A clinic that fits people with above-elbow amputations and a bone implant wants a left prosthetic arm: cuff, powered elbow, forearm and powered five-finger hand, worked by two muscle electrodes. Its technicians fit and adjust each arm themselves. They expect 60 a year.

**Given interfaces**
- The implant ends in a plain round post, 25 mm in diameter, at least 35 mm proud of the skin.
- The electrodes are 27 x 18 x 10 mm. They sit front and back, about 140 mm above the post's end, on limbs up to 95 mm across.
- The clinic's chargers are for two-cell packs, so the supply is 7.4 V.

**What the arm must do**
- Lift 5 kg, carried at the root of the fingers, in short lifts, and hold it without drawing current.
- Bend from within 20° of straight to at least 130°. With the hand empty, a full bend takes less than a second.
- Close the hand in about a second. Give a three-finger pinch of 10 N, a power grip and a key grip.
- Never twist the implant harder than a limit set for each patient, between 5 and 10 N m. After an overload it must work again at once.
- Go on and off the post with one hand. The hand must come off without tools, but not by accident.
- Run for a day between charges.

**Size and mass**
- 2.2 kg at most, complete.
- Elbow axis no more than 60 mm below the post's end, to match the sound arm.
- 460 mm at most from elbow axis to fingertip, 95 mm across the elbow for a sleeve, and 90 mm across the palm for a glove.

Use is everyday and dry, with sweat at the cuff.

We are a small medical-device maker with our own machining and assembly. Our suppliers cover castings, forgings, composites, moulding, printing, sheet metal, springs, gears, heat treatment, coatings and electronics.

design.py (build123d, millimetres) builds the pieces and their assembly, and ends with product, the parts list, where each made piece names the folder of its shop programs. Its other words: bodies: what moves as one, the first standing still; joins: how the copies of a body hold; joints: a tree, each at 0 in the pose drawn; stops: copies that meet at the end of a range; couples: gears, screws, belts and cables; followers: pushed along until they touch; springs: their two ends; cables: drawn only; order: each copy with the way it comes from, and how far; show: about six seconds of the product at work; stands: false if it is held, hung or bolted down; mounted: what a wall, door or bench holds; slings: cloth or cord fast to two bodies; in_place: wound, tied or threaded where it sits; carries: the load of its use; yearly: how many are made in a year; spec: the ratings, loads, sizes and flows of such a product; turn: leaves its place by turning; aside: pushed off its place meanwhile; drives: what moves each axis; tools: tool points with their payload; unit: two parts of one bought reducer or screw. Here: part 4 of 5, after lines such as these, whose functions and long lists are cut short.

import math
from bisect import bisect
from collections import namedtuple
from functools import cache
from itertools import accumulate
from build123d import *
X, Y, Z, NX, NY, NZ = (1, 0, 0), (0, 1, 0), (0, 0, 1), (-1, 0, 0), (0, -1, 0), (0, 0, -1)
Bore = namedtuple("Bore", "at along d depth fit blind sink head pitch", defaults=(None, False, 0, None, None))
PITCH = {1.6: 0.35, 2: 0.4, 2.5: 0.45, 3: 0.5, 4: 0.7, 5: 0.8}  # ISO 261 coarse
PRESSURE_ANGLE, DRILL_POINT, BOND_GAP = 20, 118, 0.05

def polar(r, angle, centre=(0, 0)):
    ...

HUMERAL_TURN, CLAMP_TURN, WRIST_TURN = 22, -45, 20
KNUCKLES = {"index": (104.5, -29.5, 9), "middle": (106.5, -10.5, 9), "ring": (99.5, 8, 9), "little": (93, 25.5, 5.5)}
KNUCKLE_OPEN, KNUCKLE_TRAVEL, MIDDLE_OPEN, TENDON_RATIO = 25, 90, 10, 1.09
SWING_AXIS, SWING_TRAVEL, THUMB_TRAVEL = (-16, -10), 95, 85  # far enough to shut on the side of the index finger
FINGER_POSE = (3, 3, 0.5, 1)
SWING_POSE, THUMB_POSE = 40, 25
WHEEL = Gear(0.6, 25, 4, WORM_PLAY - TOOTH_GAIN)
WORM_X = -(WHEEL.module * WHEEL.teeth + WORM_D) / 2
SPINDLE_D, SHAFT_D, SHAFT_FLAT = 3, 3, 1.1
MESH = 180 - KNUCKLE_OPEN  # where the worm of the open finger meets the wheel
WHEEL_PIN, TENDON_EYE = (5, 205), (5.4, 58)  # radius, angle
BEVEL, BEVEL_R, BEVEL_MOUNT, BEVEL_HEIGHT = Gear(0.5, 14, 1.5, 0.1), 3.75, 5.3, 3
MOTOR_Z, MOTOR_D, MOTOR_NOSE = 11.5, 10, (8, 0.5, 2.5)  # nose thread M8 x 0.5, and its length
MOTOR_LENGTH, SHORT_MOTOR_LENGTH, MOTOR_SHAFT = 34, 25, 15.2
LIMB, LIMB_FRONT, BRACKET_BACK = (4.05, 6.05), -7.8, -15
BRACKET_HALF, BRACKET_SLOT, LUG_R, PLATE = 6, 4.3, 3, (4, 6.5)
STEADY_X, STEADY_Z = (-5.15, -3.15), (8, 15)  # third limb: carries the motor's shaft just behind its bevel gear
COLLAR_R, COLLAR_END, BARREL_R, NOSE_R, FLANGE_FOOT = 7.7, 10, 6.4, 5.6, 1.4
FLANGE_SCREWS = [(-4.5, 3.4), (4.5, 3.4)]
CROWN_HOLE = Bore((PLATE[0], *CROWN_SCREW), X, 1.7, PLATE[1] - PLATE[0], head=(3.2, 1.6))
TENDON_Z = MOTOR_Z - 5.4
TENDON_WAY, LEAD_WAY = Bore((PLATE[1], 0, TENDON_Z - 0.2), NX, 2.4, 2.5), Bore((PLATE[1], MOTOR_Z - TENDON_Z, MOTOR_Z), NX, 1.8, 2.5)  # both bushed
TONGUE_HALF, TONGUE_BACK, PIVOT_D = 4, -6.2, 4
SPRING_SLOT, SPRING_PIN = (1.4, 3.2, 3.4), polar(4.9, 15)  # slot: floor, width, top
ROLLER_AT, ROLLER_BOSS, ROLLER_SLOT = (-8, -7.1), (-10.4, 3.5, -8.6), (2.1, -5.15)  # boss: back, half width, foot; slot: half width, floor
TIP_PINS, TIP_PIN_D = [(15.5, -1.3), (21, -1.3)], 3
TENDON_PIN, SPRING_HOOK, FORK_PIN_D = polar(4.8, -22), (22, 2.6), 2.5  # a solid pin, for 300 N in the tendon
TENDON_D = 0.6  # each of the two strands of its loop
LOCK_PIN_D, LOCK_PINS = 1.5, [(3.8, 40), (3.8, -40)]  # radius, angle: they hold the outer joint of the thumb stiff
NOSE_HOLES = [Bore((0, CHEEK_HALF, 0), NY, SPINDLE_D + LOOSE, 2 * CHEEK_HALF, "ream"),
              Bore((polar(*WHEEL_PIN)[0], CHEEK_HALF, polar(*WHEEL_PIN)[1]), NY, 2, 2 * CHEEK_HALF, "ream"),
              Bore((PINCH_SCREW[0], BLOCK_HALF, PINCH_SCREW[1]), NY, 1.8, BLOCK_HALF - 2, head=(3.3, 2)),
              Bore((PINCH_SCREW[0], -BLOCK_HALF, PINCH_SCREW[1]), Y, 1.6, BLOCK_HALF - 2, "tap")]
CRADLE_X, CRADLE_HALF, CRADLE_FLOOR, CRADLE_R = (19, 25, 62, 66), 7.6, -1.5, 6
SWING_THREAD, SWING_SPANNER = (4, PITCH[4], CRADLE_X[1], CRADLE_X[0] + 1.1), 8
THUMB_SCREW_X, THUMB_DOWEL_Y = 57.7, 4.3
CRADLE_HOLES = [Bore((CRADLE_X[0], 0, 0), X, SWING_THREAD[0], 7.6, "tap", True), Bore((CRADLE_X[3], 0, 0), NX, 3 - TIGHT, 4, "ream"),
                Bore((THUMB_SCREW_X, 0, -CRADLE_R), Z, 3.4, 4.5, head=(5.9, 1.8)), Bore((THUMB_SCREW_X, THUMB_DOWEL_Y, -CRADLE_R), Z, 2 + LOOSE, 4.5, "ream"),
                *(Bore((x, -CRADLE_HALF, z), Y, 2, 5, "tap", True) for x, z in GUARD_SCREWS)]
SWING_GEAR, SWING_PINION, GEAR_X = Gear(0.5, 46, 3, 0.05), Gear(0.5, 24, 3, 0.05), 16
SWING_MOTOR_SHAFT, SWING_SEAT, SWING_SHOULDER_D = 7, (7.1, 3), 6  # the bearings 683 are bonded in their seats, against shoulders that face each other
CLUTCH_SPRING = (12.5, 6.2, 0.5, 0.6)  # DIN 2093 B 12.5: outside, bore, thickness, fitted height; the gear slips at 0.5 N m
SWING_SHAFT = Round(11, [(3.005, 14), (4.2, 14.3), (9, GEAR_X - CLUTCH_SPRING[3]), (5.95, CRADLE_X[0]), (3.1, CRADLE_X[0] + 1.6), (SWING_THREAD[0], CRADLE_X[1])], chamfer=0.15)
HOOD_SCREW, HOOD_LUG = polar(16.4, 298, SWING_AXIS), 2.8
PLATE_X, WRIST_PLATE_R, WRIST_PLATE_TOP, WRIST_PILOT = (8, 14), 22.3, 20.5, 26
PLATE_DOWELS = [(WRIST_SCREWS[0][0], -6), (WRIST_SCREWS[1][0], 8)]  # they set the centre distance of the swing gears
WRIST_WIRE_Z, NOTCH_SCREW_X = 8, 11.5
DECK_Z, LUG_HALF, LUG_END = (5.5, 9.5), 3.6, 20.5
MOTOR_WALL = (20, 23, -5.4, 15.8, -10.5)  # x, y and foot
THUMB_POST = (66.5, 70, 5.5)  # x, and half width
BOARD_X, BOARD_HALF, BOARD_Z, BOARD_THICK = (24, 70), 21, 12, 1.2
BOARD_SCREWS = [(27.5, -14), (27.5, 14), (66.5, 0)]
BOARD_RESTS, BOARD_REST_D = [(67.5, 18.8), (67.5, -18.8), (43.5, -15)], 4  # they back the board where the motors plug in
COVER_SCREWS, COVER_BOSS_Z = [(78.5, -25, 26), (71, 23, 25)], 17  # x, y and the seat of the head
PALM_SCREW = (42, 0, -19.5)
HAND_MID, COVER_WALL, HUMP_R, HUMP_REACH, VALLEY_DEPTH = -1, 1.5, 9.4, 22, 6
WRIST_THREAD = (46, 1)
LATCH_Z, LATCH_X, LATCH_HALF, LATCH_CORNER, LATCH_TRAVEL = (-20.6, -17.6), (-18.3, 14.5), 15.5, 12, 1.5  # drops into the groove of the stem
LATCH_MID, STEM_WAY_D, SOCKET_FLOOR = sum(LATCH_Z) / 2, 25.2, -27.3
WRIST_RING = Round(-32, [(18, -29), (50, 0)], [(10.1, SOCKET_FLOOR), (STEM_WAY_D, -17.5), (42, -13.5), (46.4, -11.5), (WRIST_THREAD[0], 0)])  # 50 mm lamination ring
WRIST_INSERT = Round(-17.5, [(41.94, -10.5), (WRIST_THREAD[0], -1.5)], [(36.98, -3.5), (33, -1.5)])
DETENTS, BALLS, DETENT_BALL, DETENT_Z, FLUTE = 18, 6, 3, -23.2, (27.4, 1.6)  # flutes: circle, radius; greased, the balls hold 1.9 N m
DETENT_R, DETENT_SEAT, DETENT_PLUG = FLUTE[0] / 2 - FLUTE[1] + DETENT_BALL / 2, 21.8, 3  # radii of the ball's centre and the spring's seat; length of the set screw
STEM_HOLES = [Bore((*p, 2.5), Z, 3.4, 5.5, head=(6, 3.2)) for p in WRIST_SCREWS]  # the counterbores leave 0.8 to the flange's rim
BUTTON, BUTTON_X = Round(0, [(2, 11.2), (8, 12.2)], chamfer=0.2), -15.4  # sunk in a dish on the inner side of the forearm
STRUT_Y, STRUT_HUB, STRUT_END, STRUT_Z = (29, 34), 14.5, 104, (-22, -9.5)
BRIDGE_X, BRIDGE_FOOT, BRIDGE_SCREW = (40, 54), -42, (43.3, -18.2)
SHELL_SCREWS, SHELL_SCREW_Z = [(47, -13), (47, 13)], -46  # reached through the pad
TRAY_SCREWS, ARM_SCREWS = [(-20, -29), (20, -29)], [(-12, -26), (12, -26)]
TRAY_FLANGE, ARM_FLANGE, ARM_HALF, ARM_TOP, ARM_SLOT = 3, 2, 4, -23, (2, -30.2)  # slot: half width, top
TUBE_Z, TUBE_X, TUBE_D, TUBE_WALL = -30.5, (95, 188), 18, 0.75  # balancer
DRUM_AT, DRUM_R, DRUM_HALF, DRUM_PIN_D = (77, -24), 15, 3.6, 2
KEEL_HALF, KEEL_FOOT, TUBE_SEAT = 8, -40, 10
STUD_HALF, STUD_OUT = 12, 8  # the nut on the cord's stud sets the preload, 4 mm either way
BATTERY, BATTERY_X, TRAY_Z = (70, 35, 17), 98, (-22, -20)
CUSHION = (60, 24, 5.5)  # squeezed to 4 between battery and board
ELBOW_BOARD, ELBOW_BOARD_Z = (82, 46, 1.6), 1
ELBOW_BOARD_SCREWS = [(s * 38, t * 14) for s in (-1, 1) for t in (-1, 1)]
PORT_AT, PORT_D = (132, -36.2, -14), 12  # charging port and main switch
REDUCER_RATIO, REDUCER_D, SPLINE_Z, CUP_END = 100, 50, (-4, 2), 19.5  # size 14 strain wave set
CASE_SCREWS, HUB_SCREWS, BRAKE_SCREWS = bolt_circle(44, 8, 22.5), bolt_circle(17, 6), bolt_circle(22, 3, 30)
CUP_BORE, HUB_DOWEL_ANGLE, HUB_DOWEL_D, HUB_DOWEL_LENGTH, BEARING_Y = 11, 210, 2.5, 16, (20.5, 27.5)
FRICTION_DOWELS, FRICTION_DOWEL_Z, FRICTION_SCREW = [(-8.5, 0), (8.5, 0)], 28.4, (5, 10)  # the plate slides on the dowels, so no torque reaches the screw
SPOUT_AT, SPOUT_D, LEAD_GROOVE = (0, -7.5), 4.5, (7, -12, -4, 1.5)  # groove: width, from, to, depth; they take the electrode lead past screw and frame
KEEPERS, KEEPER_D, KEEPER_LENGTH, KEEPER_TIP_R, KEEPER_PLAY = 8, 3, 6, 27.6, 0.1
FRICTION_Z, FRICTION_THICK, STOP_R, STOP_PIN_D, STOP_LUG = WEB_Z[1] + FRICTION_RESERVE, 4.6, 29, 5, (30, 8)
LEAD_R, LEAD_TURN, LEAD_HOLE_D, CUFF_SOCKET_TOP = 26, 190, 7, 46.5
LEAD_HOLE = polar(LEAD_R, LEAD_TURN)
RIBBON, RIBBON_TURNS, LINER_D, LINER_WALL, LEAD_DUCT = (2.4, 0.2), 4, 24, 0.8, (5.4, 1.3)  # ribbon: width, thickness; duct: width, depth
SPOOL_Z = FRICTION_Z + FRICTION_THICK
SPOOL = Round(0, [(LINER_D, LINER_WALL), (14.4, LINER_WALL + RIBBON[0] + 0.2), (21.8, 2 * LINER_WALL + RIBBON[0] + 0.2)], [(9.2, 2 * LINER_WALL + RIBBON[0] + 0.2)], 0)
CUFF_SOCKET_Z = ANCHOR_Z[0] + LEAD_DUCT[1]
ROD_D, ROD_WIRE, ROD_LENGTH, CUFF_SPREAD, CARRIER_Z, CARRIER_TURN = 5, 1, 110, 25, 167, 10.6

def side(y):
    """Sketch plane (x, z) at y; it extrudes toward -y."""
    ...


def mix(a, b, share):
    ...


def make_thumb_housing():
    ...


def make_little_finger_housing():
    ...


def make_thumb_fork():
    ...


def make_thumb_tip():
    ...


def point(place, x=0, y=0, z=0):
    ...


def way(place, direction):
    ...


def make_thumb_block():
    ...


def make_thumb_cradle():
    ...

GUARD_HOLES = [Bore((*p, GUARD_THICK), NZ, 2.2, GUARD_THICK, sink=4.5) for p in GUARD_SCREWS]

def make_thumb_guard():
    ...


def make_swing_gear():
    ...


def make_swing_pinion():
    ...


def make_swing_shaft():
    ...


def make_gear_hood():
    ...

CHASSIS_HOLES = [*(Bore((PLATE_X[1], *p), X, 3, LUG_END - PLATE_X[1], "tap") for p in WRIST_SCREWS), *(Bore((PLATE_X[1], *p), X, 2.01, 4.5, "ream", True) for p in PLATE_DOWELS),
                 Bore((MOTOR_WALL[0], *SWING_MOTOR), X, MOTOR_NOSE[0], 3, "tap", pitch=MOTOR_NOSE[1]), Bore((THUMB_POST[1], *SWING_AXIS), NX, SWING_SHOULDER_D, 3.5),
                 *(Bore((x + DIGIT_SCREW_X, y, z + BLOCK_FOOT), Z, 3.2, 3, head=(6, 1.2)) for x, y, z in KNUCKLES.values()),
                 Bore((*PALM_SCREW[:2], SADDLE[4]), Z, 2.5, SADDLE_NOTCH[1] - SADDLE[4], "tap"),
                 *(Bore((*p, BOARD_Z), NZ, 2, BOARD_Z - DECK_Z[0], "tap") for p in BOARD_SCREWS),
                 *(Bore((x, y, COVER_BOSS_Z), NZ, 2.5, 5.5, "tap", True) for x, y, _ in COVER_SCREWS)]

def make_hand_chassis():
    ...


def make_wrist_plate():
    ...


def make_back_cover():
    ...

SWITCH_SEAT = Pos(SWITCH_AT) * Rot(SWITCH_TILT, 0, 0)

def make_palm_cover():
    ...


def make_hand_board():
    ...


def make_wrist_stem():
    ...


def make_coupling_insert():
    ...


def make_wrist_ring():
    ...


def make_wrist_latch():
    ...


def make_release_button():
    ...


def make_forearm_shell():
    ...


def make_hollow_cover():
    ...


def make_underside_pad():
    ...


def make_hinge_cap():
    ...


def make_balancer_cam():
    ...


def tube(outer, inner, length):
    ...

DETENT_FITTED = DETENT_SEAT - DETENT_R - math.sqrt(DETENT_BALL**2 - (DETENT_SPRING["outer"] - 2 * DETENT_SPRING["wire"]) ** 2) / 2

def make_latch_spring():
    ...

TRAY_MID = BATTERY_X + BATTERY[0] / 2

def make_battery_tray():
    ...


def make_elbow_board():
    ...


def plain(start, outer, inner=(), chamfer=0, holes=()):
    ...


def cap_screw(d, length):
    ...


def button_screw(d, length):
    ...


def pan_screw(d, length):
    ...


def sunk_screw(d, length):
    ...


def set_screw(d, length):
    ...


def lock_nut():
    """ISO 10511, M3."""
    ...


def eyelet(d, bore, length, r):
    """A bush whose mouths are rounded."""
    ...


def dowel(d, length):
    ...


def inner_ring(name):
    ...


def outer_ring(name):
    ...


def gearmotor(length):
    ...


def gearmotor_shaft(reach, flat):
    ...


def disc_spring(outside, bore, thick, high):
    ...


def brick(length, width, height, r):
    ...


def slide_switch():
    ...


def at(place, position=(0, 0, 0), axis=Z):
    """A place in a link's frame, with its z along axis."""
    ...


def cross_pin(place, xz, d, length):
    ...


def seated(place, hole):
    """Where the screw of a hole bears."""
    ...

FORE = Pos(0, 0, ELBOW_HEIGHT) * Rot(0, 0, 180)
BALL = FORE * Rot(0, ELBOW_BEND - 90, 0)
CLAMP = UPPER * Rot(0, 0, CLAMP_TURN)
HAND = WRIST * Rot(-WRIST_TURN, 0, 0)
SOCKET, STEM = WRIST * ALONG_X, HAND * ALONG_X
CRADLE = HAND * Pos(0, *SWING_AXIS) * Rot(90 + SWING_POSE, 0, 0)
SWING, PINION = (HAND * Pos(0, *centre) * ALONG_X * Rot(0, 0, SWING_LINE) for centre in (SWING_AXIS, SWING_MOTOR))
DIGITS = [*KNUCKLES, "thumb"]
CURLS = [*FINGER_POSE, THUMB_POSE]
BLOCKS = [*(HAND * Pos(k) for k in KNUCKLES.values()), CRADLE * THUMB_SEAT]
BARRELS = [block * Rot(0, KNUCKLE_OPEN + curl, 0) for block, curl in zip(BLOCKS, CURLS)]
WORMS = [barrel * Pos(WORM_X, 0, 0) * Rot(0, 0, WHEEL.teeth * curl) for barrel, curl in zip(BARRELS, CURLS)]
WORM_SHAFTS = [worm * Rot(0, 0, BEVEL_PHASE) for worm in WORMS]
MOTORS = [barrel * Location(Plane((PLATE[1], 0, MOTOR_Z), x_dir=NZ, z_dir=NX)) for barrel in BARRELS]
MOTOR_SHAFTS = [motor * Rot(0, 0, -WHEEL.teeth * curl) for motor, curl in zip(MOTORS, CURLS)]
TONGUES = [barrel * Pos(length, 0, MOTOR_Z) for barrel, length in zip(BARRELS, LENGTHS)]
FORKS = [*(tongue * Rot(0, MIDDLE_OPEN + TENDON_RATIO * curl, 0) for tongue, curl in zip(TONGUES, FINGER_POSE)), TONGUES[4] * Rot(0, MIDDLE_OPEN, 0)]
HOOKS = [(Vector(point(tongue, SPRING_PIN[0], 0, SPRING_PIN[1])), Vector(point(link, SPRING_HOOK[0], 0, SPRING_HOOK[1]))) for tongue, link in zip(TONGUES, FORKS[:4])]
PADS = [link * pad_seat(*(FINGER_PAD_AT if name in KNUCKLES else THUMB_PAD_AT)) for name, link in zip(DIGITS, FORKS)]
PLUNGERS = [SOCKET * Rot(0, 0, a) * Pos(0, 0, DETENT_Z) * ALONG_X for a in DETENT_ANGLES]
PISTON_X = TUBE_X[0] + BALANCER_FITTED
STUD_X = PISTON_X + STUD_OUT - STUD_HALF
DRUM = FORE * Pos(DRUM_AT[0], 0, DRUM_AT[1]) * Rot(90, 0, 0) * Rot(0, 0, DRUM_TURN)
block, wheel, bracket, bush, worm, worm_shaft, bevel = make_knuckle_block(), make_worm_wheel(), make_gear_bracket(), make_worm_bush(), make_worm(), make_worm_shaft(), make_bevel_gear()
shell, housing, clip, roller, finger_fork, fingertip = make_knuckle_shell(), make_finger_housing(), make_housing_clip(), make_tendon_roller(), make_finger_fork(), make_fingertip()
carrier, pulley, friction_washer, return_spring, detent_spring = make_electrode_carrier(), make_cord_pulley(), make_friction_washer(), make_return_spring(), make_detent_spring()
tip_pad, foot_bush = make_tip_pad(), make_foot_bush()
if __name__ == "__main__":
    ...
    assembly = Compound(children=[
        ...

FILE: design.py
        at(FORE, (STUD_X, 0, TUBE_Z), X) * plain(-STUD_HALF, [(3, STUD_HALF)], chamfer=0.3),  # Cord stud-1
        at(FORE, (PISTON_X, 0, TUBE_Z), X) * lock_nut(),  # Balancer nut-1
        DRUM * make_balancer_cam(),  # Balancer cam-1
        cross_pin(FORE, DRUM_AT, DRUM_PIN_D, 2 * KEEL_HALF),  # Cam pin-1
        FORE * make_battery_tray(),  # Battery tray-1
        *[at(FORE, (BRIDGE_X[1] + TRAY_FLANGE, *p), X) * button_screw(3, 8) for p in TRAY_SCREWS],  # Tray screw
        FORE * Pos(TRAY_MID, 0, TRAY_Z[1]) * brick(*BATTERY, 3),  # Battery-1
        FORE * Pos(TRAY_MID, 0, ELBOW_BOARD_Z - CUSHION[2]) * brick(*CUSHION, 0.5),  # Battery cushion-1
        FORE * Pos(TRAY_MID, 0, ELBOW_BOARD_Z) * make_elbow_board(),  # Elbow board-1
        *[FORE * Pos(TRAY_MID + x, y, ELBOW_BOARD_Z + ELBOW_BOARD[2]) * pan_screw(2.2, 6.5) for x, y in ELBOW_BOARD_SCREWS],  # Elbow board screw
        FORE * make_forearm_shell(),  # Forearm shell-1
        *[at(FORE, (*p, SHELL_SCREW_Z), NZ) * button_screw(3, 10) for p in SHELL_SCREWS],  # Shell screw
        FORE * make_hollow_cover(),  # Hollow cover-1
        FORE * make_underside_pad(),  # Underside pad-1
        *[FORE * Rot(a, 0, 0) * make_hinge_cap() for a in (0, 180)],  # Hinge cap
        at(FORE, PORT_AT, Y) * plain(-0.6, [(6, 0), (PORT_D, 8)], chamfer=0.15),  # Charging port-1
        SOCKET * make_wrist_ring(),  # Wrist ring-1
        SOCKET * make_coupling_insert(),  # Coupling insert-1
        *[SOCKET * Pos(0, 0, WRIST_INSERT.start + 7 * k) * outer_ring("6805") for k in (0, 1)],  # Main bearing outer
        *[STEM * Pos(0, 0, WRIST_INSERT.start + 7 * k) * inner_ring("6805") for k in (0, 1)],  # Main bearing inner
        SOCKET * make_wrist_latch(),  # Wrist latch-1
        at(SOCKET, (BUTTON_X, 0, LATCH_MID), NX) * make_release_button(),  # Release button-1
        at(SOCKET, (LATCH_X[1], 0, LATCH_MID), X) * make_latch_spring(),  # Latch spring-1
        at(SOCKET, (DETENT_SEAT + DETENT_PLUG, 0, LATCH_MID), X) * set_screw(3, DETENT_PLUG),  # Latch screw-1
        SOCKET * plain(-37, [(10, SOCKET_FLOOR), (13, -25), (8, -20), (6, -12), (4, -6)]),  # Coaxial plug-1
        SOCKET * Pos(0, 0, WRIST_RING.start - 3) * tube(15, 10, 3),  # Plug lock ring-1
        STEM * plain(-19.5, [(13.95, -3)], [(6.1, -11.8), (4.1, -3)]),  # Coaxial socket-1
        *[place * Pos(0, 0, DETENT_SEAT - DETENT_FITTED) * detent_spring for place in PLUNGERS],  # Detent spring
        *[place * Pos(0, 0, DETENT_R) * Sphere(DETENT_BALL / 2) for place in PLUNGERS],  # Detent ball
        *[place * Pos(0, 0, DETENT_SEAT + DETENT_PLUG) * set_screw(4, DETENT_PLUG) for place in PLUNGERS],  # Detent screw
        STEM * make_wrist_stem(),  # Wrist stem-1
        HAND * make_wrist_plate(),  # Wrist plate-1
        *[at(HAND, (PLATE_X[1] + 3, *p), NX) * dowel(2, 8) for p in PLATE_DOWELS],  # Plate dowel
        at(HAND, (PLATE_X[1], 0, WRIST_WIRE_Z), NX) * tube(6.95, 5.6, 7),  # Wrist cable bush-1
        *[seated(STEM, h) * cap_screw(3, 14) for h in STEM_HOLES if h.head],  # Wrist screw
        HAND * make_hand_chassis(),  # Hand chassis-1
        HAND * Pos(sum(BOARD_X) / 2, 0, BOARD_Z) * make_hand_board(),  # Hand board-1
        *[HAND * Pos(*p, BOARD_Z + BOARD_THICK) * cap_screw(2, 6) for p in BOARD_SCREWS],  # Hand board screw
        *[HAND * Pos(*p) * plain(DECK_Z[1], [(BOARD_REST_D, BOARD_Z)]) for p in BOARD_RESTS],  # Board rest
        HAND * make_back_cover(),  # Back cover-1
        *[HAND * Pos(p) * button_screw(2.5, 12) for p in COVER_SCREWS],  # Back cover screw
        HAND * make_palm_cover(),  # Palm cover-1
        HAND * Pos(NOTCH_SCREW_X, 0, WRIST_PLATE_TOP + COVER_WALL) * button_screw(2.5, 6),  # Short cover screw-1
        at(HAND, PALM_SCREW, NZ) * button_screw(2.5, 6),  # Short cover screw-2
        HAND * SWITCH_SEAT * slide_switch(),  # Hand switch-1
        HAND * make_gear_hood(),  # Gear hood-1
        at(HAND, (PLATE_X[1] + 3, *HOOD_SCREW), X) * cap_screw(2, 8),  # Hood screw-1
        at(PINION, (0, 0, MOTOR_WALL[1]), NZ) * gearmotor(MOTOR_LENGTH),  # Swing motor-1
        PINION * Pos(0, 0, MOTOR_WALL[1]) * Rot(0, 0, 180 / SWING_PINION.teeth) * Rot(180, 0, 0) * gearmotor_shaft(SWING_MOTOR_SHAFT, SWING_PINION.width),  # Swing motor shaft-1
        PINION * Pos(0, 0, GEAR_X) * Rot(0, 0, 180 / SWING_PINION.teeth) * make_swing_pinion(),  # Swing pinion-1
        SWING * Pos(0, 0, GEAR_X) * make_swing_gear(),  # Swing gear-1
        SWING * make_swing_shaft(),  # Swing shaft-1
        at(SWING, (0, 0, GEAR_X), NZ) * disc_spring(*CLUTCH_SPRING),  # Clutch spring-1
        *[SWING * Pos(0, 0, z) * outer_ring("683") for z in (SWING_SHAFT.start, THUMB_POST[0])],  # Swing bearing outer
        *[SWING * Pos(0, 0, z) * inner_ring("683") for z in (SWING_SHAFT.start, THUMB_POST[0])],  # Swing bearing inner
        SWING * Pos(0, 0, CRADLE_X[2]) * dowel(3, 8),  # Swing pin-1
        SWING * Pos(0, 0, THUMB_POST[1]) * plain(0, [(3, 1)]),  # Swing magnet-1
        SWING * Pos(0, 0, THUMB_POST[1]) * plain(0, [(10, 3)], chamfer=0.3, holes=[Bore((0, 0, 0), Z, 4, 1.5)]),  # Swing sensor-1
        CRADLE * make_thumb_cradle(),  # Thumb cradle-1
        CRADLE * Location(side(-CRADLE_HALF)) * make_thumb_guard(),  # Thumb guard-1
        *[seated(CRADLE * Location(side(-CRADLE_HALF)), h) * sunk_screw(2, 6) for h in GUARD_HOLES],  # Guard screw
        BLOCKS[4] * make_thumb_block(),  # Thumb block-1
        seated(CRADLE, CRADLE_HOLES[2]) * button_screw(3, 8),  # Thumb screw-1
        CRADLE * Pos(THUMB_SCREW_X, THUMB_DOWEL_Y, CRADLE_FLOOR - 3) * dowel(2, 6),  # Thumb dowel-1
        *[place * block for place in BLOCKS[:4]],  # Knuckle block
        *[seated(HAND, h) * button_screw(3, 6) for h in CHASSIS_HOLES if h.head],  # Digit screw
        *[place * Rot(90, 0, 0) * Rot(0, 0, MESH) * wheel for place in BLOCKS],  # Worm wheel
        *[cross_pin(place, polar(*WHEEL_PIN), 2, 8) for place in BLOCKS],  # Wheel pin
        *[seated(place, NOSE_HOLES[2]) * cap_screw(1.6, 10) for place in BLOCKS],  # Pinch screw
        *[cross_pin(place, (0, 0), SPINDLE_D, 14) for place in BLOCKS],  # Spindle
        *[place * bracket for place in BARRELS],  # Gear bracket
        *[at(place, LEAD_WAY.at, NX) * tube(LEAD_WAY.d - BOND_GAP, 1.3, LEAD_WAY.depth) for place in BARRELS],  # Lead bush
        *[at(place, TENDON_WAY.at, NX) * eyelet(TENDON_WAY.d - BOND_GAP, 1.3, TENDON_WAY.depth, 0.5) for place in BARRELS[:4]],  # Tendon eyelet
        *[at(place, (WORM_X, 0, -LIMB[0]), NZ) * foot_bush for place in BARRELS],  # Foot bush
        *[at(place, (WORM_X, 0, LIMB[0])) * bush for place in BARRELS],  # Worm bush
        *[at(place, (STEADY_X[0], 0, MOTOR_Z), X) * bush for place in BARRELS],  # Worm bush
        *[place * worm for place in WORMS],  # Worm
        *[place * worm_shaft for place in WORM_SHAFTS],  # Worm shaft
        *[place * Pos(0, 0, MOTOR_Z - BEVEL_MOUNT) * bevel for place in WORM_SHAFTS],  # Bevel gear
        *[place * Pos(0, 0, PLATE[1] - WORM_X - BEVEL_MOUNT) * bevel for place in MOTOR_SHAFTS],  # Bevel gear
        *[place * gearmotor(MOTOR_LENGTH) for place in MOTORS[:3] + MOTORS[4:]],  # Digit motor
        *[place * gearmotor_shaft(MOTOR_SHAFT, BEVEL_HEIGHT) for place in MOTOR_SHAFTS[:3] + MOTOR_SHAFTS[4:]],  # Digit motor shaft
        MOTORS[3] * gearmotor(SHORT_MOTOR_LENGTH),  # Little finger motor-1
        MOTOR_SHAFTS[3] * gearmotor_shaft(MOTOR_SHAFT, BEVEL_HEIGHT),  # Little finger motor shaft-1
        *[place * housing for place in BARRELS[:3]],  # Finger housing
        BARRELS[4] * make_thumb_housing(),  # Thumb housing-1
        BARRELS[3] * make_little_finger_housing(),  # Little finger housing-1
        *[at(place, (COLLAR_END, *p), X) * cap_screw(1.6, 6) for place in BARRELS for p in FLANGE_SCREWS],  # Flange screw
        *[seated(place, CROWN_HOLE) * cap_screw(1.6, 2.5) for place in BARRELS],  # Crown screw
        *[place * clip for place in BARRELS],  # Housing clip
        *[place * shell for place in BARRELS],  # Knuckle shell
        *[cross_pin(place, (0, 0), PIVOT_D, 14) for place in TONGUES],  # Joint pin
        *[at(place, (ROLLER_AT[0], 0, ROLLER_AT[1]), Y) * roller for place in TONGUES[:4]],  # Tendon roller
        *[cross_pin(place, ROLLER_AT, 1, 7) for place in TONGUES[:4]],  # Roller pin
        *[cross_pin(place, SPRING_PIN, 1, 6) for place in TONGUES[:4]],  # Hook pin
        *[cross_pin(place, SPRING_HOOK, 1, 6) for place in FORKS[:4]],  # Hook pin
        *[at(Pos(), a, b - a) * Pos(0, 0, 0.5) * return_spring for a, b in HOOKS],  # Return spring
        *[cross_pin(place, TENDON_PIN, FORK_PIN_D, 14) for place in FORKS[:4]],  # Fork pin
        *[cross_pin(FORKS[4], polar(*p), LOCK_PIN_D, 14) for p in LOCK_PINS],  # Thumb lock pin
        *[place * finger_fork for place in FORKS[:4]],  # Finger fork
        FORKS[4] * make_thumb_fork(),  # Thumb fork-1
        FORKS[0] * fingertip,  # Index tip-1
        *[place * fingertip for place in FORKS[1:4]],  # Fingertip
        FORKS[4] * make_thumb_tip(),  # Thumb tip-1
        PADS[0] * tip_pad,  # Index pad-1
        *[place * tip_pad for place in PADS[1:]],  # Tip pad
        *[at(place, (x, -5.5, z), Y) * tube(TIP_PIN_D, 1.6, 11) for place in FORKS for x, z in TIP_PINS],  # Tip pin
    ])


# ======== The product
def copies(*names):
    """copies("Bridge", ("Strut screw", 4)) names Bridge-1 and Strut screw-1 to -4."""
    return [f"{name}-{k + 1}" for name, count in (n if isinstance(n, tuple) else (n, 1) for n in names) for k in range(count)]


def made(material, finish, *names, **words):
    return {name: {"folder": name.lower().replace(" ", "_"), "material": material, "finish": finish, **words} for name in names}


def unit(name, finish, grams, **words):
    return {"bought": name, "finish": finish, "grams": grams, **words}


def thread(male, d, pitch, z0, z1, centre=(0, 0)):
    return {"male": male, "d": d, "pitch": pitch, "from": [*centre, z0], "to": [*centre, z1]}


def hinge(name, on, moves, place, axis, position=(0, 0, 0), **words):
    return {"name": name, "type": "hinge", "on": on, "moves": moves, "at": point(place, *position), "axis": way(place, axis), **words}


def put(names, place=None, *moves):
    """A step of assembly; the moves lead from its seat outward, in the frame of a link."""
    step = {"put": [names] if isinstance(names, str) else names}
    if len(moves) == 1:
        return {**step, "from": way(place, Vector(moves[0]).normalized()), "travel": Vector(moves[0]).length}
    return {**step, "path": [way(place, move) for move in moves]} if moves else step


def cable(d, finish, *runs):
    """runs: (link, frame, points); a point may end in the cable's direction there."""
    return {"d": d, "finish": finish, "through": [[link, point(place, *p[:3]), *(way(place, v) for v in p[3:])] for link, place, *points in runs for p in points]}


def twin(d, runs):
    """Both cores of a lead; runs(s) gives the way of the one on side s."""
    return [cable(d, finish, *runs(s)) for s, finish in ((1, "red plastic"), (-1, "black plastic"))]

def digit(k):
    """Bodies, joins, joints, gearing, cables and assembly of one digit."""
    name, n, finger = DIGITS[k], k + 1, k < 4
    base, block, barrel, tongue, link = "hand" if finger else "thumb cradle", BLOCKS[k], BARRELS[k], TONGUES[k], FORKS[k]
    if name == "little":
        case, motor, shaft = copies("Little finger housing", "Little finger motor", "Little finger motor shaft")
    else:
        case, motor, shaft = f"Finger housing-{n}" if finger else "Thumb housing-1", f"Digit motor-{min(n, 4)}", f"Digit motor shaft-{min(n, 4)}"
    seat, middle = (f"Knuckle block-{n}", f"Finger fork-{n}") if finger else copies("Thumb block", "Thumb fork")
    end = {"index": "Index tip-1", "thumb": "Thumb tip-1"}.get(name, f"Fingertip-{k}")
    bracket, wheel, worm, worm_shaft, shell, spindle, clip, pivot, crown, wheel_pin, pinch, driven, liner = (
        f"{piece}-{n}" for piece in ("Gear bracket", "Worm wheel", "Worm", "Worm shaft", "Knuckle shell", "Spindle", "Housing clip", "Joint pin", "Crown screw", "Wheel pin", "Pinch screw", "Bevel gear", "Lead bush"))
    screws, tip_pins = ([f"{piece}-{2 * k + 1}", f"{piece}-{2 * k + 2}"] for piece in ("Flange screw", "Tip pin"))
    bushes, fork_pin = [f"Worm bush-{n}", f"Foot bush-{n}"], f"Fork pin-{n}" if finger else "Thumb lock pin-1"
    driver, steady, pad = f"Bevel gear-{n + 5}", f"Worm bush-{n + 5}", f"Tip pad-{k}" if k else "Index pad-1"
    outer = [middle, end, pad, fork_pin, *tip_pins]
    travel = KNUCKLE_TRAVEL if finger else THUMB_TRAVEL
    knuckle, tail = f"{name} knuckle", PLATE[1] + (SHORT_MOTOR_LENGTH if name == "little" else MOTOR_LENGTH)
    part = {
        "fixed": [seat, wheel, wheel_pin, pinch, spindle],
        "bodies": {name: [bracket, *bushes, steady, liner, motor, case, *screws, crown, clip, shell, pivot], f"{name} worm": [worm, worm_shaft, driven], f"{name} motor": [shaft, driver]},
        "joins": [[wheel_pin, seat, "press"], [spindle, seat, "glue"], *([b, bracket, "press"] for b in (*bushes, steady)), [worm_shaft, worm, "glue"], [worm_shaft, driven, "glue"], [pad, end, "glue"],
                  [motor, bracket, "glue"],  # thread locker on the nose: 1.5 N m against 0.15 at stall
                  [shaft, driver, "glue"], [liner, bracket, "glue"], [clip, bracket, "glue"], [shell, bracket, "snap"], [pivot, case, "press"], [fork_pin, middle, "glue" if finger else "press"], *([p, c, "press"] for p in tip_pins for c in (middle, end))],
        "joints": [hinge(knuckle, base, name, barrel, Y, range=[-CURLS[k], travel - CURLS[k]]), hinge(f"{name} worm", name, f"{name} worm", barrel, Z, (WORM_X, 0, 0)),
                   hinge(f"{name} motor", name, f"{name} motor", barrel, X, (PLATE[1], 0, MOTOR_Z))],
        "couples": [{"follows": f"{name} worm", "drive": knuckle, "ratio": WHEEL.teeth, "between": [worm, wheel]},
                    {"follows": f"{name} motor", "drive": f"{name} worm", "ratio": 1, "between": [driver, driven]}],
        # 1.5 and 3.1 mN m x 1600 x 20%: gearhead 73%, bevels 92%, worm and bushes 30% in MoS2 grease (friction 0.1).
        "drives": [{"joint": knuckle, "by": [motor, shaft], "rated": 0.48, "peak": 0.98, "speed": 113, "brake": True}],  # the brake is the self-locking worm
        "stops": [{"joint": knuckle, "at": -CURLS[k], "between": [bracket, seat]}],
        "springs": [],
        "cables": twin(0.5, lambda s: [
            (name, barrel, *((x, y, MOTOR_Z + 0.3 * s) for x, y in ((tail, 2.8), (tail + 1.6, 4), (tail + 0.3, 5.4), (tail - 3, 5.4), (12, 5.4), (7, 5.4), (4, 5.4))),
             (2.2, 4.4, 11.2 + 0.3 * s), (1.4 - 0.3 * s, 3.4, 9.8), (1, 3.3 + 0.3 * s, 6.5)),
            (base, block, *((x, 3.3 + 0.3 * s, z) for x, z in ((-1.5, 4), (-5.6, 2.4), (-7.5, -0.9), (-8.8, -2.9), (-11, -3), (-14, -2.9), (-17.5, -1.7)))), *lead_end(name, s)]),
        "steps": [put(bracket), put(liner, barrel, (6, 0, 0)), put(steady, barrel, (-15, 0, 0)), put(bushes[0], barrel, (0, 0, -3), (-15, 0, 0)), put(bushes[1], barrel, (0, 0, 3), (-15, 0, 0)),
                  {"group": f"{name} block", "steps": [put(seat), put(wheel, block, (0, 0, 20)), put([wheel_pin, pinch], block, (0, 20, 0))]}, put(f"@{name} block", barrel, (0.8, 0, -2.5), (0, 0, -25)),
                  put(worm, barrel, (-15, 0, 0)), *(put(piece, barrel, (0, 0, 25)) for piece in (worm_shaft, driven, driver)), put([motor, shaft], barrel, (30, 0, 0)),
                  put(case, barrel, (45, 0, 0)), put(screws, barrel, (7, 0, 0), (0, 0, -15)), put(crown, barrel, (-25, 0, 0)), put(clip, barrel, (6, 0, 0), (0, 0, 10)),
                  put(shell, barrel, (-25, 0, 0)), put(spindle, barrel, (0, 20, 0))]}
    if finger:
        roller, roller_pin, spring, hooks = f"Tendon roller-{n}", f"Roller pin-{n}", f"Return spring-{n}", [f"Hook pin-{n}", f"Hook pin-{n + 4}"]
        guide = f"Tendon eyelet-{n}"
        part["steps"].insert(1, put(guide, barrel, (6, 0, 0)))
        part["bodies"][name] += [guide, roller, roller_pin, hooks[0]]
        part["bodies"][f"{name} tip"] = [*outer, hooks[1], spring]
        part["joins"] += [[guide, bracket, "glue"], [roller_pin, case, "press"], [hooks[0], case, "press"], [hooks[1], middle, "press"]]
        part["joints"].append(hinge(f"{name} middle joint", name, f"{name} tip", tongue, Y))
        part["couples"].append({"follows": f"{name} middle joint", "drive": knuckle, "ratio": TENDON_RATIO, "cable": True})  # the tendon keeps within 6 degrees of this ratio
        part["springs"].append({"copy": spring, "from": [name, tuple(HOOKS[k][0])], "to": [f"{name} tip", tuple(HOOKS[k][1])]})
        eye = polar(*TENDON_EYE)  # the tendon is a loop, pre-stretched and spliced to gauge length
        part["cables"] += [cable(TENDON_D, "white fibre", (base, block, (eye[0], y, eye[1])), (name, barrel, (PLATE[1], y, TENDON_Z), (20, y, TENDON_Z)),
                                 (name, tongue, (-11, y, -5.4), (ROLLER_AT[0], y, -5.5), (TONGUE_BACK, y, -5.5)), (f"{name} tip", link, (TENDON_PIN[0], y, TENDON_PIN[1] - FORK_PIN_D / 2)))
                           for y in (-TENDON_D / 2, TENDON_D / 2)]
        part["steps"] += [put(roller, barrel, (0, 0, -10)), put([roller_pin, hooks[0]], barrel, (0, 15, 0)), put(middle, barrel, (20, 0, 0)),
                          put([pivot, fork_pin, hooks[1]], barrel, (0, 20, 0)), put(spring, link, (0, 0, 10))]
    else:
        second_pin = "Thumb lock pin-2"
        part["bodies"][name] += [*outer, second_pin]
        part["joins"].append([second_pin, middle, "press"])
        part["steps"] += [put(middle, barrel, (20, 0, 0)), put([pivot, fork_pin, second_pin], barrel, (0, 20, 0))]
    part["steps"] += [put(end, link, (20, 0, 0)), put(tip_pins, link, (0, 20, 0)), put(pad, PADS[k], (0, 0, 5))]
    return part


# Sockets on the hand board, in the hand's frame: the five digits, the thumb swing and its sensor, the wrist and the switch.
HAND_SOCKETS = {"index": (65, -16), "middle": (65, -8), "ring": (65, 8), "little": (65, 16), "thumb": (48, -18.4), "swing": (41, -18.4), "angle": (56, -18.4), "wrist": (28.8, 0), "switch": (35.8, 16)}
HAND_MOUTHS, MOUTH = {"wrist": 180, "switch": 90}, 4.7  # side-entry sockets: the way each faces, and how far ahead its wires leave
PLUG_Z = BOARD_Z + BOARD_THICK + 3
# Sockets on the elbow board, in the forearm's frame.
ELBOW_SOCKETS = {"motor": (97, 0), "brake": (102, -15), "motor sensors": (139.5, -18), "electrodes": (149.5, -18), "angle": (130.5, -18), "port": (148, -10.5), "wrist": (161, -18.2),
                 "battery": (161, 0), "thermistor": (159, 18.5)}
ELBOW_MOUTHS = {"motor sensors": -90, "electrodes": -90, "angle": -90, "wrist": 90, "thermistor": 0}
ELBOW_PLUG_Z = ELBOW_BOARD_Z + ELBOW_BOARD[2] + 3
LOOP_R, LOOP_Y = 7.8, -37.7  # the loop of the leads under the hinge cap


def hand_plug(name, dx=0, dy=0):
    return HAND_SOCKETS[name][0] + dx, HAND_SOCKETS[name][1] + dy, PLUG_Z


def elbow_plug(name, dx=0, dy=0):
    return ELBOW_SOCKETS[name][0] + dx, ELBOW_SOCKETS[name][1] + dy, ELBOW_PLUG_Z


def side_entry(centre, facing, offset, z):
    """The last two points of a wire that enters a socket from the side."""
    return [(*polar(MOUTH + out, facing, polar(offset, facing + 90, centre)), z) for out in (1.2, 0)]


def hand_entry(name, offset=0):
    return side_entry(HAND_SOCKETS[name], HAND_MOUTHS[name], offset, BOARD_Z + BOARD_THICK + 1.1)


def elbow_entry(name, offset=0):
    return side_entry(ELBOW_SOCKETS[name], ELBOW_MOUTHS[name], offset, ELBOW_BOARD_Z + ELBOW_BOARD[2] + 1.1)


def lead_end(name, s):
    if name in KNUCKLES:
        x, y, _ = KNUCKLES[name]
        return [("hand", HAND, (x - 18.8, y + 3.3 + 0.3 * s, 10), (x - 18.8, y - math.copysign(6, y) + 0.3 * s, 12), hand_plug(name, dy=0.6 * s))]
    x = 50 + 0.3 * s
    return [("thumb cradle", CRADLE, (x, 8, 0), (x, 12, -3)), ("hand", HAND, (x + 6, -23, 2.5), (x + 12, -26, 3.5), (x + 9, -30, 5), (x - 1, -27, 8), (x - 2, -24.5, 14), hand_plug(name, 0.6 * s))]


PARTS = [digit(k) for k in range(len(DIGITS))]


def of_digits(key):
    return [item for part in PARTS for item in part[key]]


def through_hinge(shift, *ends):
    """From behind the brake, out through the hollow trunnion, once round it in a slack loop that takes up the bend of the elbow, and along the idle strut to the elbow board."""
    y, r = -STRUT_Y[1] - 0.9, LOOP_R - shift
    return [("elbow", BALL, *((shift, *p) for p in ((-25.7, 12), (-25.7, 4.5), (-26.9, 1.7), (-29.7, 0.5), (-33.5, 0.3)))),
            ("forearm", FORE, *((x, depth, z) for depth, (x, z) in ((-36.6, (shift, -1)), (LOOP_Y, (0.6 * shift - 1.5, 0.5 * shift - 4.5)), *((LOOP_Y, polar(r, a)) for a in range(220, -21, -40))))),
            ("forearm", FORE, (9.5 - shift, y - 0.6, -8), (13 - shift, y, -0.5 * shift - 13.5), (19, y, -shift - 17.5), (28, y, -shift - 17), (42, y, -shift - 14), (50 + shift, y, -9.5),
             (53 + shift, -33, -8), (57 + shift, -27.5, -8), (66, -shift - 23, -9), (76, -shift - 20, -8), *ends)]


def wound(centre, r, z, first, last):
    return [(*polar(r, first + (last - first) * k / 9, centre), z) for k in range(10)]


def clock_spring():
    """The electrode lead from the cuff socket along its duct, and inward round the spool to the spout."""
    outer, inner, z = LINER_D / 2 - LINER_WALL - 0.4, SPOOL.outer[1][0] / 2 + 0.3, SPOOL_Z + LINER_WALL + RIBBON[0] / 2 + 0.1
    first, count = LEAD_TURN + CLAMP_TURN + HUMERAL_TURN, 12 * RIBBON_TURNS
    sweep = 360 * RIBBON_TURNS + (math.degrees(math.atan2(SPOUT_AT[1], SPOUT_AT[0])) - first) % 360
    return [("upper arm", CLAMP, (*LEAD_HOLE, CUFF_SOCKET_Z), *((*polar(r, LEAD_TURN), z) for r in (LEAD_R - 1, LEAD_R - 3, outer + 3, outer + 1))),
            ("elbow", BALL, *((*polar(*mix((outer, first), (inner, first + sweep), (k + 0.3) / (count + 0.5))), z) for k in range(count + 1)))]


STOP_GAP = math.degrees(math.asin((STOP_LUG[1] + STOP_PIN_D) / 2 / STOP_R))
HUMERAL_RANGE = [HUMERAL_TURN - 180 + STOP_GAP, HUMERAL_TURN + 180 - STOP_GAP]
LEVER_TRAVEL = 217
NOSE_THREAD = [thread(True, *MOTOR_NOSE[:2], 0, MOTOR_NOSE[2])]
DIGIT_MOTOR, LITTLE_MOTOR = (f"geared coreless DC motor 10 x {length}, 7.4 V 4 W, 30000 rpm, 64:1" for length in (MOTOR_LENGTH, SHORT_MOTOR_LENGTH))
SWING_DRIVE = "geared DC motor 10 x 34, 7.4 V 0.75 W, 10000 rpm, 256:1"
REDUCER = "strain wave reducer set size 14, 100:1, 10 N m rated, 36 N m repeated peak, 70 N m momentary"
ELBOW_MOTOR = "frameless brushless motor 38 x 10, 7.4 V 45 W, 0.1 N m rated, 0.3 peak, with Hall sensors and winding thermistor"
BRAKE = "power-off wrap spring brake 28 x 7, 7.4 V 2 W, 0.7 N m, with hand release"
ANODISED = "#1e1e1e anodised aluminium"
COAX = "four-way coaxial wrist connector (slip ring) 7.4 V 5 A"
CUFF_PLUG = "keyed four-way miniature push-pull connector, 7 mm, 5 V 0.5 A"
CUFF_SIDES = ("front carrier", "rear carrier")
WRIST_CORES = [(-1.5, 1.5, "red plastic"), (-0.5, 1.5, "black plastic"), (0.5, 0.9, "white plastic"), (1.5, 0.9, "green plastic")]  # supply, return, open, close


def grip(fingers, swing, thumb):
    return {**{f"{name} knuckle": a - drawn for name, a, drawn in zip(KNUCKLES, fingers, FINGER_POSE)}, "thumb swing": swing - SWING_POSE, "thumb knuckle": thumb - THUMB_POSE}


product = {
    "name": "Transhumeral myoelectric prosthetic arm",
    "yearly": 60,
    "pieces": {
        **made("PA12", "#2b2b2b paint", "Forearm shell", "Hollow cover", "Hinge cap", "Back cover", "Palm cover"),
        **made("PA12", "black plastic", "Knuckle shell", "Finger fork", "Thumb fork", "Fingertip", "Thumb tip", "Gear hood", "Front ball cover", "Rear ball cover", "Battery tray", "Electrode carrier",
               "Lead spool", "Lead liner", "Balancer cam"),
        **made("PA12", "#ddd6c3 plastic", "Index tip", folder="fingertip"),
        **made("titanium grade 2", "#b4aca2 titanium", "Finger housing", "Little finger housing", "Thumb housing"),
        **made("aluminium 7075-T6", "aluminium", "Gear bracket", "Hand chassis", "Wrist plate", "Thumb cradle", "Output hub", "Elbow frame", "Elbow ring", "Turntable", "Friction plate"),
        **made("aluminium 7075-T6", "#c8cacc anodised aluminium", "Knuckle block", "Thumb block"),
        **made("aluminium 7075-T6", "#2b2b2b paint", "Adapter"),
        **made("aluminium 7075-T6", ANODISED, "Clamp housing", "Clamp lever", "Drive strut", "Idle strut", "Output cap", "Brake cap"),
        **made("aluminium 6061-T6", "aluminium", "Thumb guard", "Motor housing", "Bridge", "Balancer tube", "Cord bar", "Pulley arm", "Hub spacer"),
        **made("aluminium 6061-T6", ANODISED, "Top ring", "Release button"),
        **made("aluminium 6061-T6", "aluminium", "Wrist ring", threads=[thread(False, *WRIST_THREAD, 0, WRIST_RING.inner[-2][1])]),
        **made("aluminium 7075-T6", ANODISED, "Coupling insert", threads=[thread(True, *WRIST_THREAD, *(z for _, z in WRIST_INSERT.outer))]),
        **made("stainless steel 420", "stainless steel", "Worm", "Worm shaft", "Rotor shaft", "Wrist stem", "Cam washer"),
        **made("case-hardening steel 16MnCr5", "blackened steel", "Bevel gear"),
        **made("stainless steel 303", "stainless steel", "Clamp sleeve", "Barrel pin", "Swing pinion", "Wrist latch"),
        **made("stainless steel 303", "stainless steel", "Swing shaft", threads=[thread(True, *SWING_THREAD)]),
        **made("stainless steel 304", "stainless steel", "Housing clip", "Return spring", "Pressure washer"),
        **made("spring steel", "steel", "Balancer spring", "Detent spring", "Latch spring"),
        **made("phosphor bronze", "bronze", "Worm wheel", "Worm bush", "Foot bush", "Swing gear"),
        **made("acetal (POM)", "white plastic", "Tendon roller", "Cord pulley", "Balancer piston", "Friction washer", "Journal bush"),
        **made("rubber CR", "#2b2b2b rubber", "Underside pad"),
        **made("rubber NBR", "black rubber", "Tip pad"),
        **made("rubber NBR", "#ddd6c3 rubber", "Index pad", folder="tip_pad"),
        **made("fabric", "black fabric", "Strap", "Strap tab"),
        **made("FR4", "green plastic", "Hand board", "Elbow board"),
        "Digit motor": unit(DIGIT_MOTOR, "steel", 15, threads=NOSE_THREAD), "Digit motor shaft": unit(DIGIT_MOTOR, "steel", 1),
        "Little finger motor": unit(LITTLE_MOTOR, "steel", 12, threads=NOSE_THREAD), "Little finger motor shaft": unit(LITTLE_MOTOR, "steel", 1),
        "Swing motor": unit(SWING_DRIVE, "steel", 15, threads=NOSE_THREAD), "Swing motor shaft": unit(SWING_DRIVE, "steel", 0.6),
        "Circular spline": unit(REDUCER, "steel", 40), "Wave generator": unit(REDUCER, "steel", 26),
        "Flexspline": unit(REDUCER, "steel", 24, threads=[thread(False, 4, PITCH[4], CUP_END, CUP_END - 5, p) for p in HUB_SCREWS]),
        "Elbow stator": unit(ELBOW_MOTOR, "copper", 42), "Elbow rotor": unit(ELBOW_MOTOR, "steel", 13),
        "Brake body": unit(BRAKE, "blackened steel", 24), "Brake hub": unit(BRAKE, "steel", 3),
        "Angle magnet": unit("diametric ring magnet 15 x 12 x 2", "nickel", 1), "Angle sensor": unit("Hall angle sensor 3.3 V with lead", "black plastic", 0.5),
        "Battery": unit("lithium polymer battery 7.4 V 2000 mAh 30 A peak with protection, thermistor and keyed XT30 plug", "blue plastic", 90),
        "Charging port": unit("keyed, recessed three-pole charging socket with on/off switch, 8.4 V 2 A", "black plastic", 3),
        "Coaxial plug": unit(COAX, "brass", 8, threads=[thread(True, 10, 0.75, -37, -28)]), "Coaxial socket": unit(COAX, "black plastic", 5),
        "Plug lock ring": unit("slotted lock ring M10 x 0.75", "brass", 2, threads=[thread(False, 10, 0.75, 0, 3)]),
        "Hand switch": unit("slide switch 12 V 6 A", "black plastic", 1),
        "Electrode": unit("myoelectric electrode 27 x 18 x 10, 5 to 16 V", "#e3cdb0 plastic", 3.8), "Electrode contact": unit("myoelectric electrode 27 x 18 x 10, 5 to 16 V", "#555555 titanium", 0.2),
        "Cuff rod": unit(f"close-wound spring strand, outside {ROD_D}, wire {ROD_WIRE}, cut to {ROD_LENGTH}", "stainless steel", 8.6, material="stainless spring steel 301", flexible=True),
        "Cuff socket": unit(CUFF_PLUG, "black plastic", 0.6), "Cuff plug": unit(CUFF_PLUG, "black plastic", 0.6),
        "Ring set screw": unit("set screw with dog point and locking patch ISO 4028 M3 x 10", "stainless steel", 0.4, threads=[thread(True, 3, PITCH[3], 0, -8.5)]),
        "Friction screw": unit("socket cap screw with locking patch ISO 4762 M5 x 10", "stainless steel", 3, threads=[thread(True, FRICTION_SCREW[0], PITCH[5], 0, -FRICTION_SCREW[1])]),
        "Cord stud": unit("swaged cord terminal with slotted stud M3 x 24", "stainless steel", 1.1, threads=[thread(True, 3, PITCH[3], STUD_HALF, -STUD_HALF / 2)]),
        "Swing magnet": unit("diametric disc magnet 3 x 1", "nickel", 0.05), "Swing sensor": unit("on-axis Hall angle sensor 3.3 V in a cap, with lead", "black plastic", 0.4),
        "Tendon eyelet": unit("polished ceramic thread eyelet for a 2.4 mm hole", "white plastic", 0.03),
        "Bearing snap ring": unit("light two-turn spiral retaining ring for a 37 mm bore, 0.8 thick", "blackened steel", 1.6, flexible=True),
        "Trunnion cable bush": unit("nylon cable bush for a 9 mm hole", "white plastic", 0.1), "Wrist cable bush": unit("nylon cable bush for a 7 mm hole", "white plastic", 0.1),
        "Lead bush": unit("nylon cable bush for a 1.8 mm hole", "white plastic", 0.01),
        "Clutch spring": unit("disc spring, outside 12.5, bore 6.2, 0.5 thick, 0.85 high when free, 290 N", "blackened steel", 0.4),
        "Friction spring": unit("disc spring, outside 50, bore 25.4, 1.25 thick, 2.85 high when free, 850 N as set", "blackened steel", 14),
        **{name: unit(f"hardened dowel pin ISO 8734, {d} by {length}", "stainless steel", round(0.0062 * d * d * length, 2))
           for name, d, length in (("Spindle", SPINDLE_D, 14), ("Stop pin", STOP_PIN_D, 8), ("Keeper pin", KEEPER_D, KEEPER_LENGTH))},
        "Hub dowel": unit(f"hardened locating dowel pin with diamond head, {HUB_DOWEL_D} by {HUB_DOWEL_LENGTH}", "stainless steel", 0.57),
        **{name: unit(f"coiled spring pin ISO 8750 {d} x {length}", "stainless steel", round(0.0045 * d * d * length, 2)) for name, d, length in (("Thumb lock pin", LOCK_PIN_D, 14), ("Roller pin", 1, 7), ("Hook pin", 1, 6))},
        "Fork pin": unit(f"hardened dowel pin ISO 8734, {FORK_PIN_D} by 14", "blackened steel", 0.54),
        "Wheel pin": unit("heavy-duty coiled spring pin ISO 8748 2 x 8, 3.5 kN in double shear", "stainless steel", 0.16),
        "Board rest": unit("self-adhesive nylon board spacer 4 x 2.5", "white plastic", 0.04),
        "Battery cushion": unit("self-adhesive foam pad 60 x 24 x 5.5", "black foam", 1, material="foam"),
        "Tip pin": unit("spring pin ISO 8752 3 x 11", "stainless steel", 0.4),
        **{f"{name} bearing {ring}": {"bought": f"BEARING {size}"} for name, size in (("Rotor", 684), ("Main", 6805), ("Idle", 6801), ("Swing", 683)) for ring in ("inner", "outer")},
        **{name: {"bought": size, "finish": "stainless steel"} for name, size in {
            "Adjusting screw": "ISO4762 M5x30", "Lock screw": "ISO4026 M3x6", "Rod set screw": "ISO4026 M3x3", "Latch screw": "ISO4026 M3x3", "Detent screw": "ISO4026 M4x3", "Anchor screw": "ISO10642 M3x8",
            "Anchor dowel": "ISO2338 3x8", "Friction dowel": "ISO2338 4x10", "Turntable screw": "ISO10642 M4x10", "Ball cover screw": "ISO7380 M3x8", "Cord bar screw": "TAPPING 1.6x8",
            "Brake screw": "ISO4762 M2x8", "Strut screw": "ISO10642 M3x10", "Arm screw": "ISO7380 M3x8", "Pulley pin": "ISO2338 3x8", "Tray screw": "ISO7380 M3x8",
            "Elbow board screw": "TAPPING 2.2x6.5", "Shell screw": "ISO7380 M3x10", "Detent ball": "BALL 3", "Wrist screw": "ISO4762 M3x14", "Hand board screw": "ISO4762 M2x6",
            "Back cover screw": "ISO7380 M2.5x12", "Short cover screw": "ISO7380 M2.5x6", "Swing pin": "ISO2338 3x8", "Guard screw": "ISO10642 M2x6",
            "Thumb dowel": "ISO2338 2x6", "Plate dowel": "ISO2338 2x8", "Digit screw": "ISO7380 M3x6", "Pinch screw": "ISO4762 M1.6x10",
            "Joint pin": "ISO2338 4x14", "Cam pin": "ISO2338 2x16", "Balancer nut": "ISO10511 M3"}.items()},
        "Carrier insert": {"bought": "INSERT M3x3"},
        # The screws of the reducer clamp degreased faces; they are tightened crosswise, the hub's to 5.4 N m and the case's to 2.2.
        **{name: {"bought": f"{size} class 12.9", "finish": "blackened steel"} for name, size in {"Hub screw": "ISO4762 M4x20", "Case screw": "ISO4762 M3x35"}.items()},
        **{name: {"bought": size, "finish": "blackened steel"} for name, size in {"Flange screw": "ISO4762 M1.6x6", "Crown screw": "ISO4762 M1.6x2.5", "Skirt screw": "ISO10642 M3x6", "Hood screw": "ISO4762 M2x8", "Thumb screw": "ISO7380 M3x8"}.items()},
    },
    "bodies": {
        "upper arm": ["Clamp housing-1"],
        "lever": ["Clamp lever-1"],
        **{name: [f"Electrode carrier-{k + 1}", f"Electrode-{k + 1}", f"Carrier insert-{k + 1}", f"Rod set screw-{k + 3}", *(f"Electrode contact-{3 * k + n}" for n in (1, 2, 3)), f"Cuff rod-{k + 1}",
                  *([] if k else copies("Strap", "Strap tab"))] for k, name in enumerate(CUFF_SIDES)},
        "elbow": copies(("Friction washer", 2), "Friction plate", "Friction spring", "Pressure washer", "Journal bush", "Friction screw", ("Friction dowel", 2), "Lead spool", "Turntable", ("Turntable screw", 4), "Elbow frame", "Front ball cover", "Rear ball cover", ("Ball cover screw", 2),
                        "Cord bar", ("Cord bar screw", 2), "Output cap", "Motor housing", "Brake cap", ("Case screw", 8), "Circular spline", "Elbow stator", "Rotor bearing outer", "Brake body",
                        ("Brake screw", 3), "Main bearing outer", "Bearing snap ring", "Idle bearing inner", "Angle magnet", "Trunnion cable bush"),
        "elbow rotor": copies("Rotor shaft", "Wave generator", "Elbow rotor", ("Rotor bearing inner", 2), "Brake hub"),
        "forearm": ["Rotor bearing outer-2", "Main bearing outer-2", "Main bearing outer-3", *copies(
            "Flexspline", "Output hub", "Hub dowel", "Hub spacer", "Main bearing inner", "Idle bearing outer", "Angle sensor", "Drive strut", "Idle strut", ("Hub screw", 6), "Bridge", ("Strut screw", 4), "Pulley arm", ("Arm screw", 2),
            ("Cord pulley", 2), ("Pulley pin", 2), "Balancer tube", "Balancer spring", "Cam pin", "Battery tray", ("Tray screw", 2), "Battery", "Battery cushion", "Elbow board", ("Elbow board screw", 4), "Forearm shell", ("Shell screw", 2),
            "Hollow cover", "Underside pad", ("Hinge cap", 2), "Charging port", "Wrist ring", "Coupling insert", "Coaxial plug", "Plug lock ring", ("Detent spring", BALLS), ("Detent screw", BALLS),
            "Latch spring", "Latch screw")],
        "latch": copies("Wrist latch", "Release button"),
        "wrist race": ["Main bearing inner-2", "Main bearing inner-3"],
        "balancer": copies("Balancer piston", "Cord stud", "Balancer nut"),
        "balancer cam": ["Balancer cam-1"],
        **{f"detent {k}": [f"Detent ball-{k}"] for k in range(1, BALLS + 1)},
        "hand": [*(c for part in PARTS[:4] for c in part["fixed"]), *copies(
            "Swing sensor", "Coaxial socket", "Wrist stem", "Wrist plate", ("Plate dowel", 2), "Wrist cable bush", ("Wrist screw", 3), "Hand chassis", "Hand board", ("Board rest", len(BOARD_RESTS)), ("Hand board screw", 3), "Back cover", ("Back cover screw", 2), "Palm cover",
            ("Short cover screw", 2), "Hand switch", "Gear hood", "Hood screw", "Swing motor", ("Swing bearing outer", 2), ("Digit screw", 4))],
        "swing pinion": copies("Swing motor shaft", "Swing pinion"),
        "thumb cradle": [*PARTS[4]["fixed"], *copies("Swing gear", "Swing shaft", "Clutch spring", ("Swing bearing inner", 2), "Swing pin", "Swing magnet", "Thumb cradle", "Thumb guard", ("Guard screw", 2), "Thumb screw", "Thumb dowel")],
        **{name: members for part in PARTS for name, members in part["bodies"].items()},
    },
    "joins": [
        *([f"{a}-1", f"{b}-1", "glue"] for a, b in (
            ("Lead liner", "Adapter"), ("Lead spool", "Friction plate"), ("Clamp sleeve", "Clamp housing"), ("Elbow stator", "Motor housing"), ("Elbow rotor", "Rotor shaft"), ("Angle magnet", "Brake cap"),
            ("Angle sensor", "Idle strut"), ("Balancer tube", "Battery tray"), ("Cam pin", "Battery tray"), ("Battery cushion", "Battery"), ("Underside pad", "Forearm shell"),
            ("Charging port", "Forearm shell"), ("Wrist ring", "Forearm shell"), ("Coaxial socket", "Wrist stem"), ("Hand switch", "Palm cover"), ("Brake hub", "Rotor shaft"),
            ("Swing bearing outer", "Wrist plate"), ("Trunnion cable bush", "Brake cap"), ("Wrist cable bush", "Wrist plate"), ("Thumb dowel", "Thumb cradle"), ("Cuff socket", "Adapter"),
            ("Release button", "Wrist latch"), ("Swing motor", "Hand chassis"), ("Swing motor shaft", "Swing pinion"), ("Swing magnet", "Swing pin"), ("Swing sensor", "Hand chassis"))),
        ["Hinge cap-1", "Drive strut-1", "snap"], ["Hinge cap-2", "Idle strut-1", "snap"], ["Hollow cover-1", "Forearm shell-1", "snap"],
        *([f"{name} dowel-{k}", f"{seat}-1", "glue"] for name, seat in (("Plate", "Wrist plate"), ("Anchor", "Clamp housing"), ("Anchor", "Adapter"), ("Friction", "Turntable")) for k in (1, 2)),
        *([name, "Clamp housing-1", "glue"] for name in copies(("Anchor screw", 4))),  # thread locker
        *([name, "Hand chassis-1", "glue"] for name in copies(("Board rest", len(BOARD_RESTS)))),
        ["Swing bearing outer-2", "Hand chassis-1", "glue"], *([f"Pulley pin-{k}", "Pulley arm-1", "press"] for k in (1, 2)), ["Strap tab-1", "Strap-1", "sew"],
        *([f"Electrode-{k}", f"Electrode carrier-{k}", "glue"] for k in (1, 2)),  # bedded in silicone that peels off
        *([f"Carrier insert-{k}", f"Electrode carrier-{k}", "press"] for k in (1, 2)),  # knurled and melted in
        *([name, "Elbow ring-1", "press"] for name in copies(("Keeper pin", KEEPERS))),
        *([a, b, "press"] for a, b in (
            ("Stop pin-1", "Elbow ring-1"), ("Rotor shaft-1", "Wave generator-1"), ("Rotor bearing outer-1", "Motor housing-1"), ("Rotor bearing outer-2", "Output hub-1"),
            ("Rotor bearing inner-1", "Rotor shaft-1"), ("Rotor bearing inner-2", "Rotor shaft-1"), ("Main bearing outer-1", "Output cap-1"), ("Main bearing inner-1", "Output hub-1"),
            ("Idle bearing outer-1", "Idle strut-1"), ("Idle bearing inner-1", "Brake cap-1"),
            ("Main bearing outer-2", "Coupling insert-1"), ("Main bearing outer-3", "Coupling insert-1"),
            ("Hub dowel-1", "Output hub-1"), ("Swing pin-1", "Thumb cradle-1"), ("Swing bearing inner-1", "Swing shaft-1"),
            ("Swing bearing inner-2", "Swing pin-1"))),
        *of_digits("joins"),
    ],
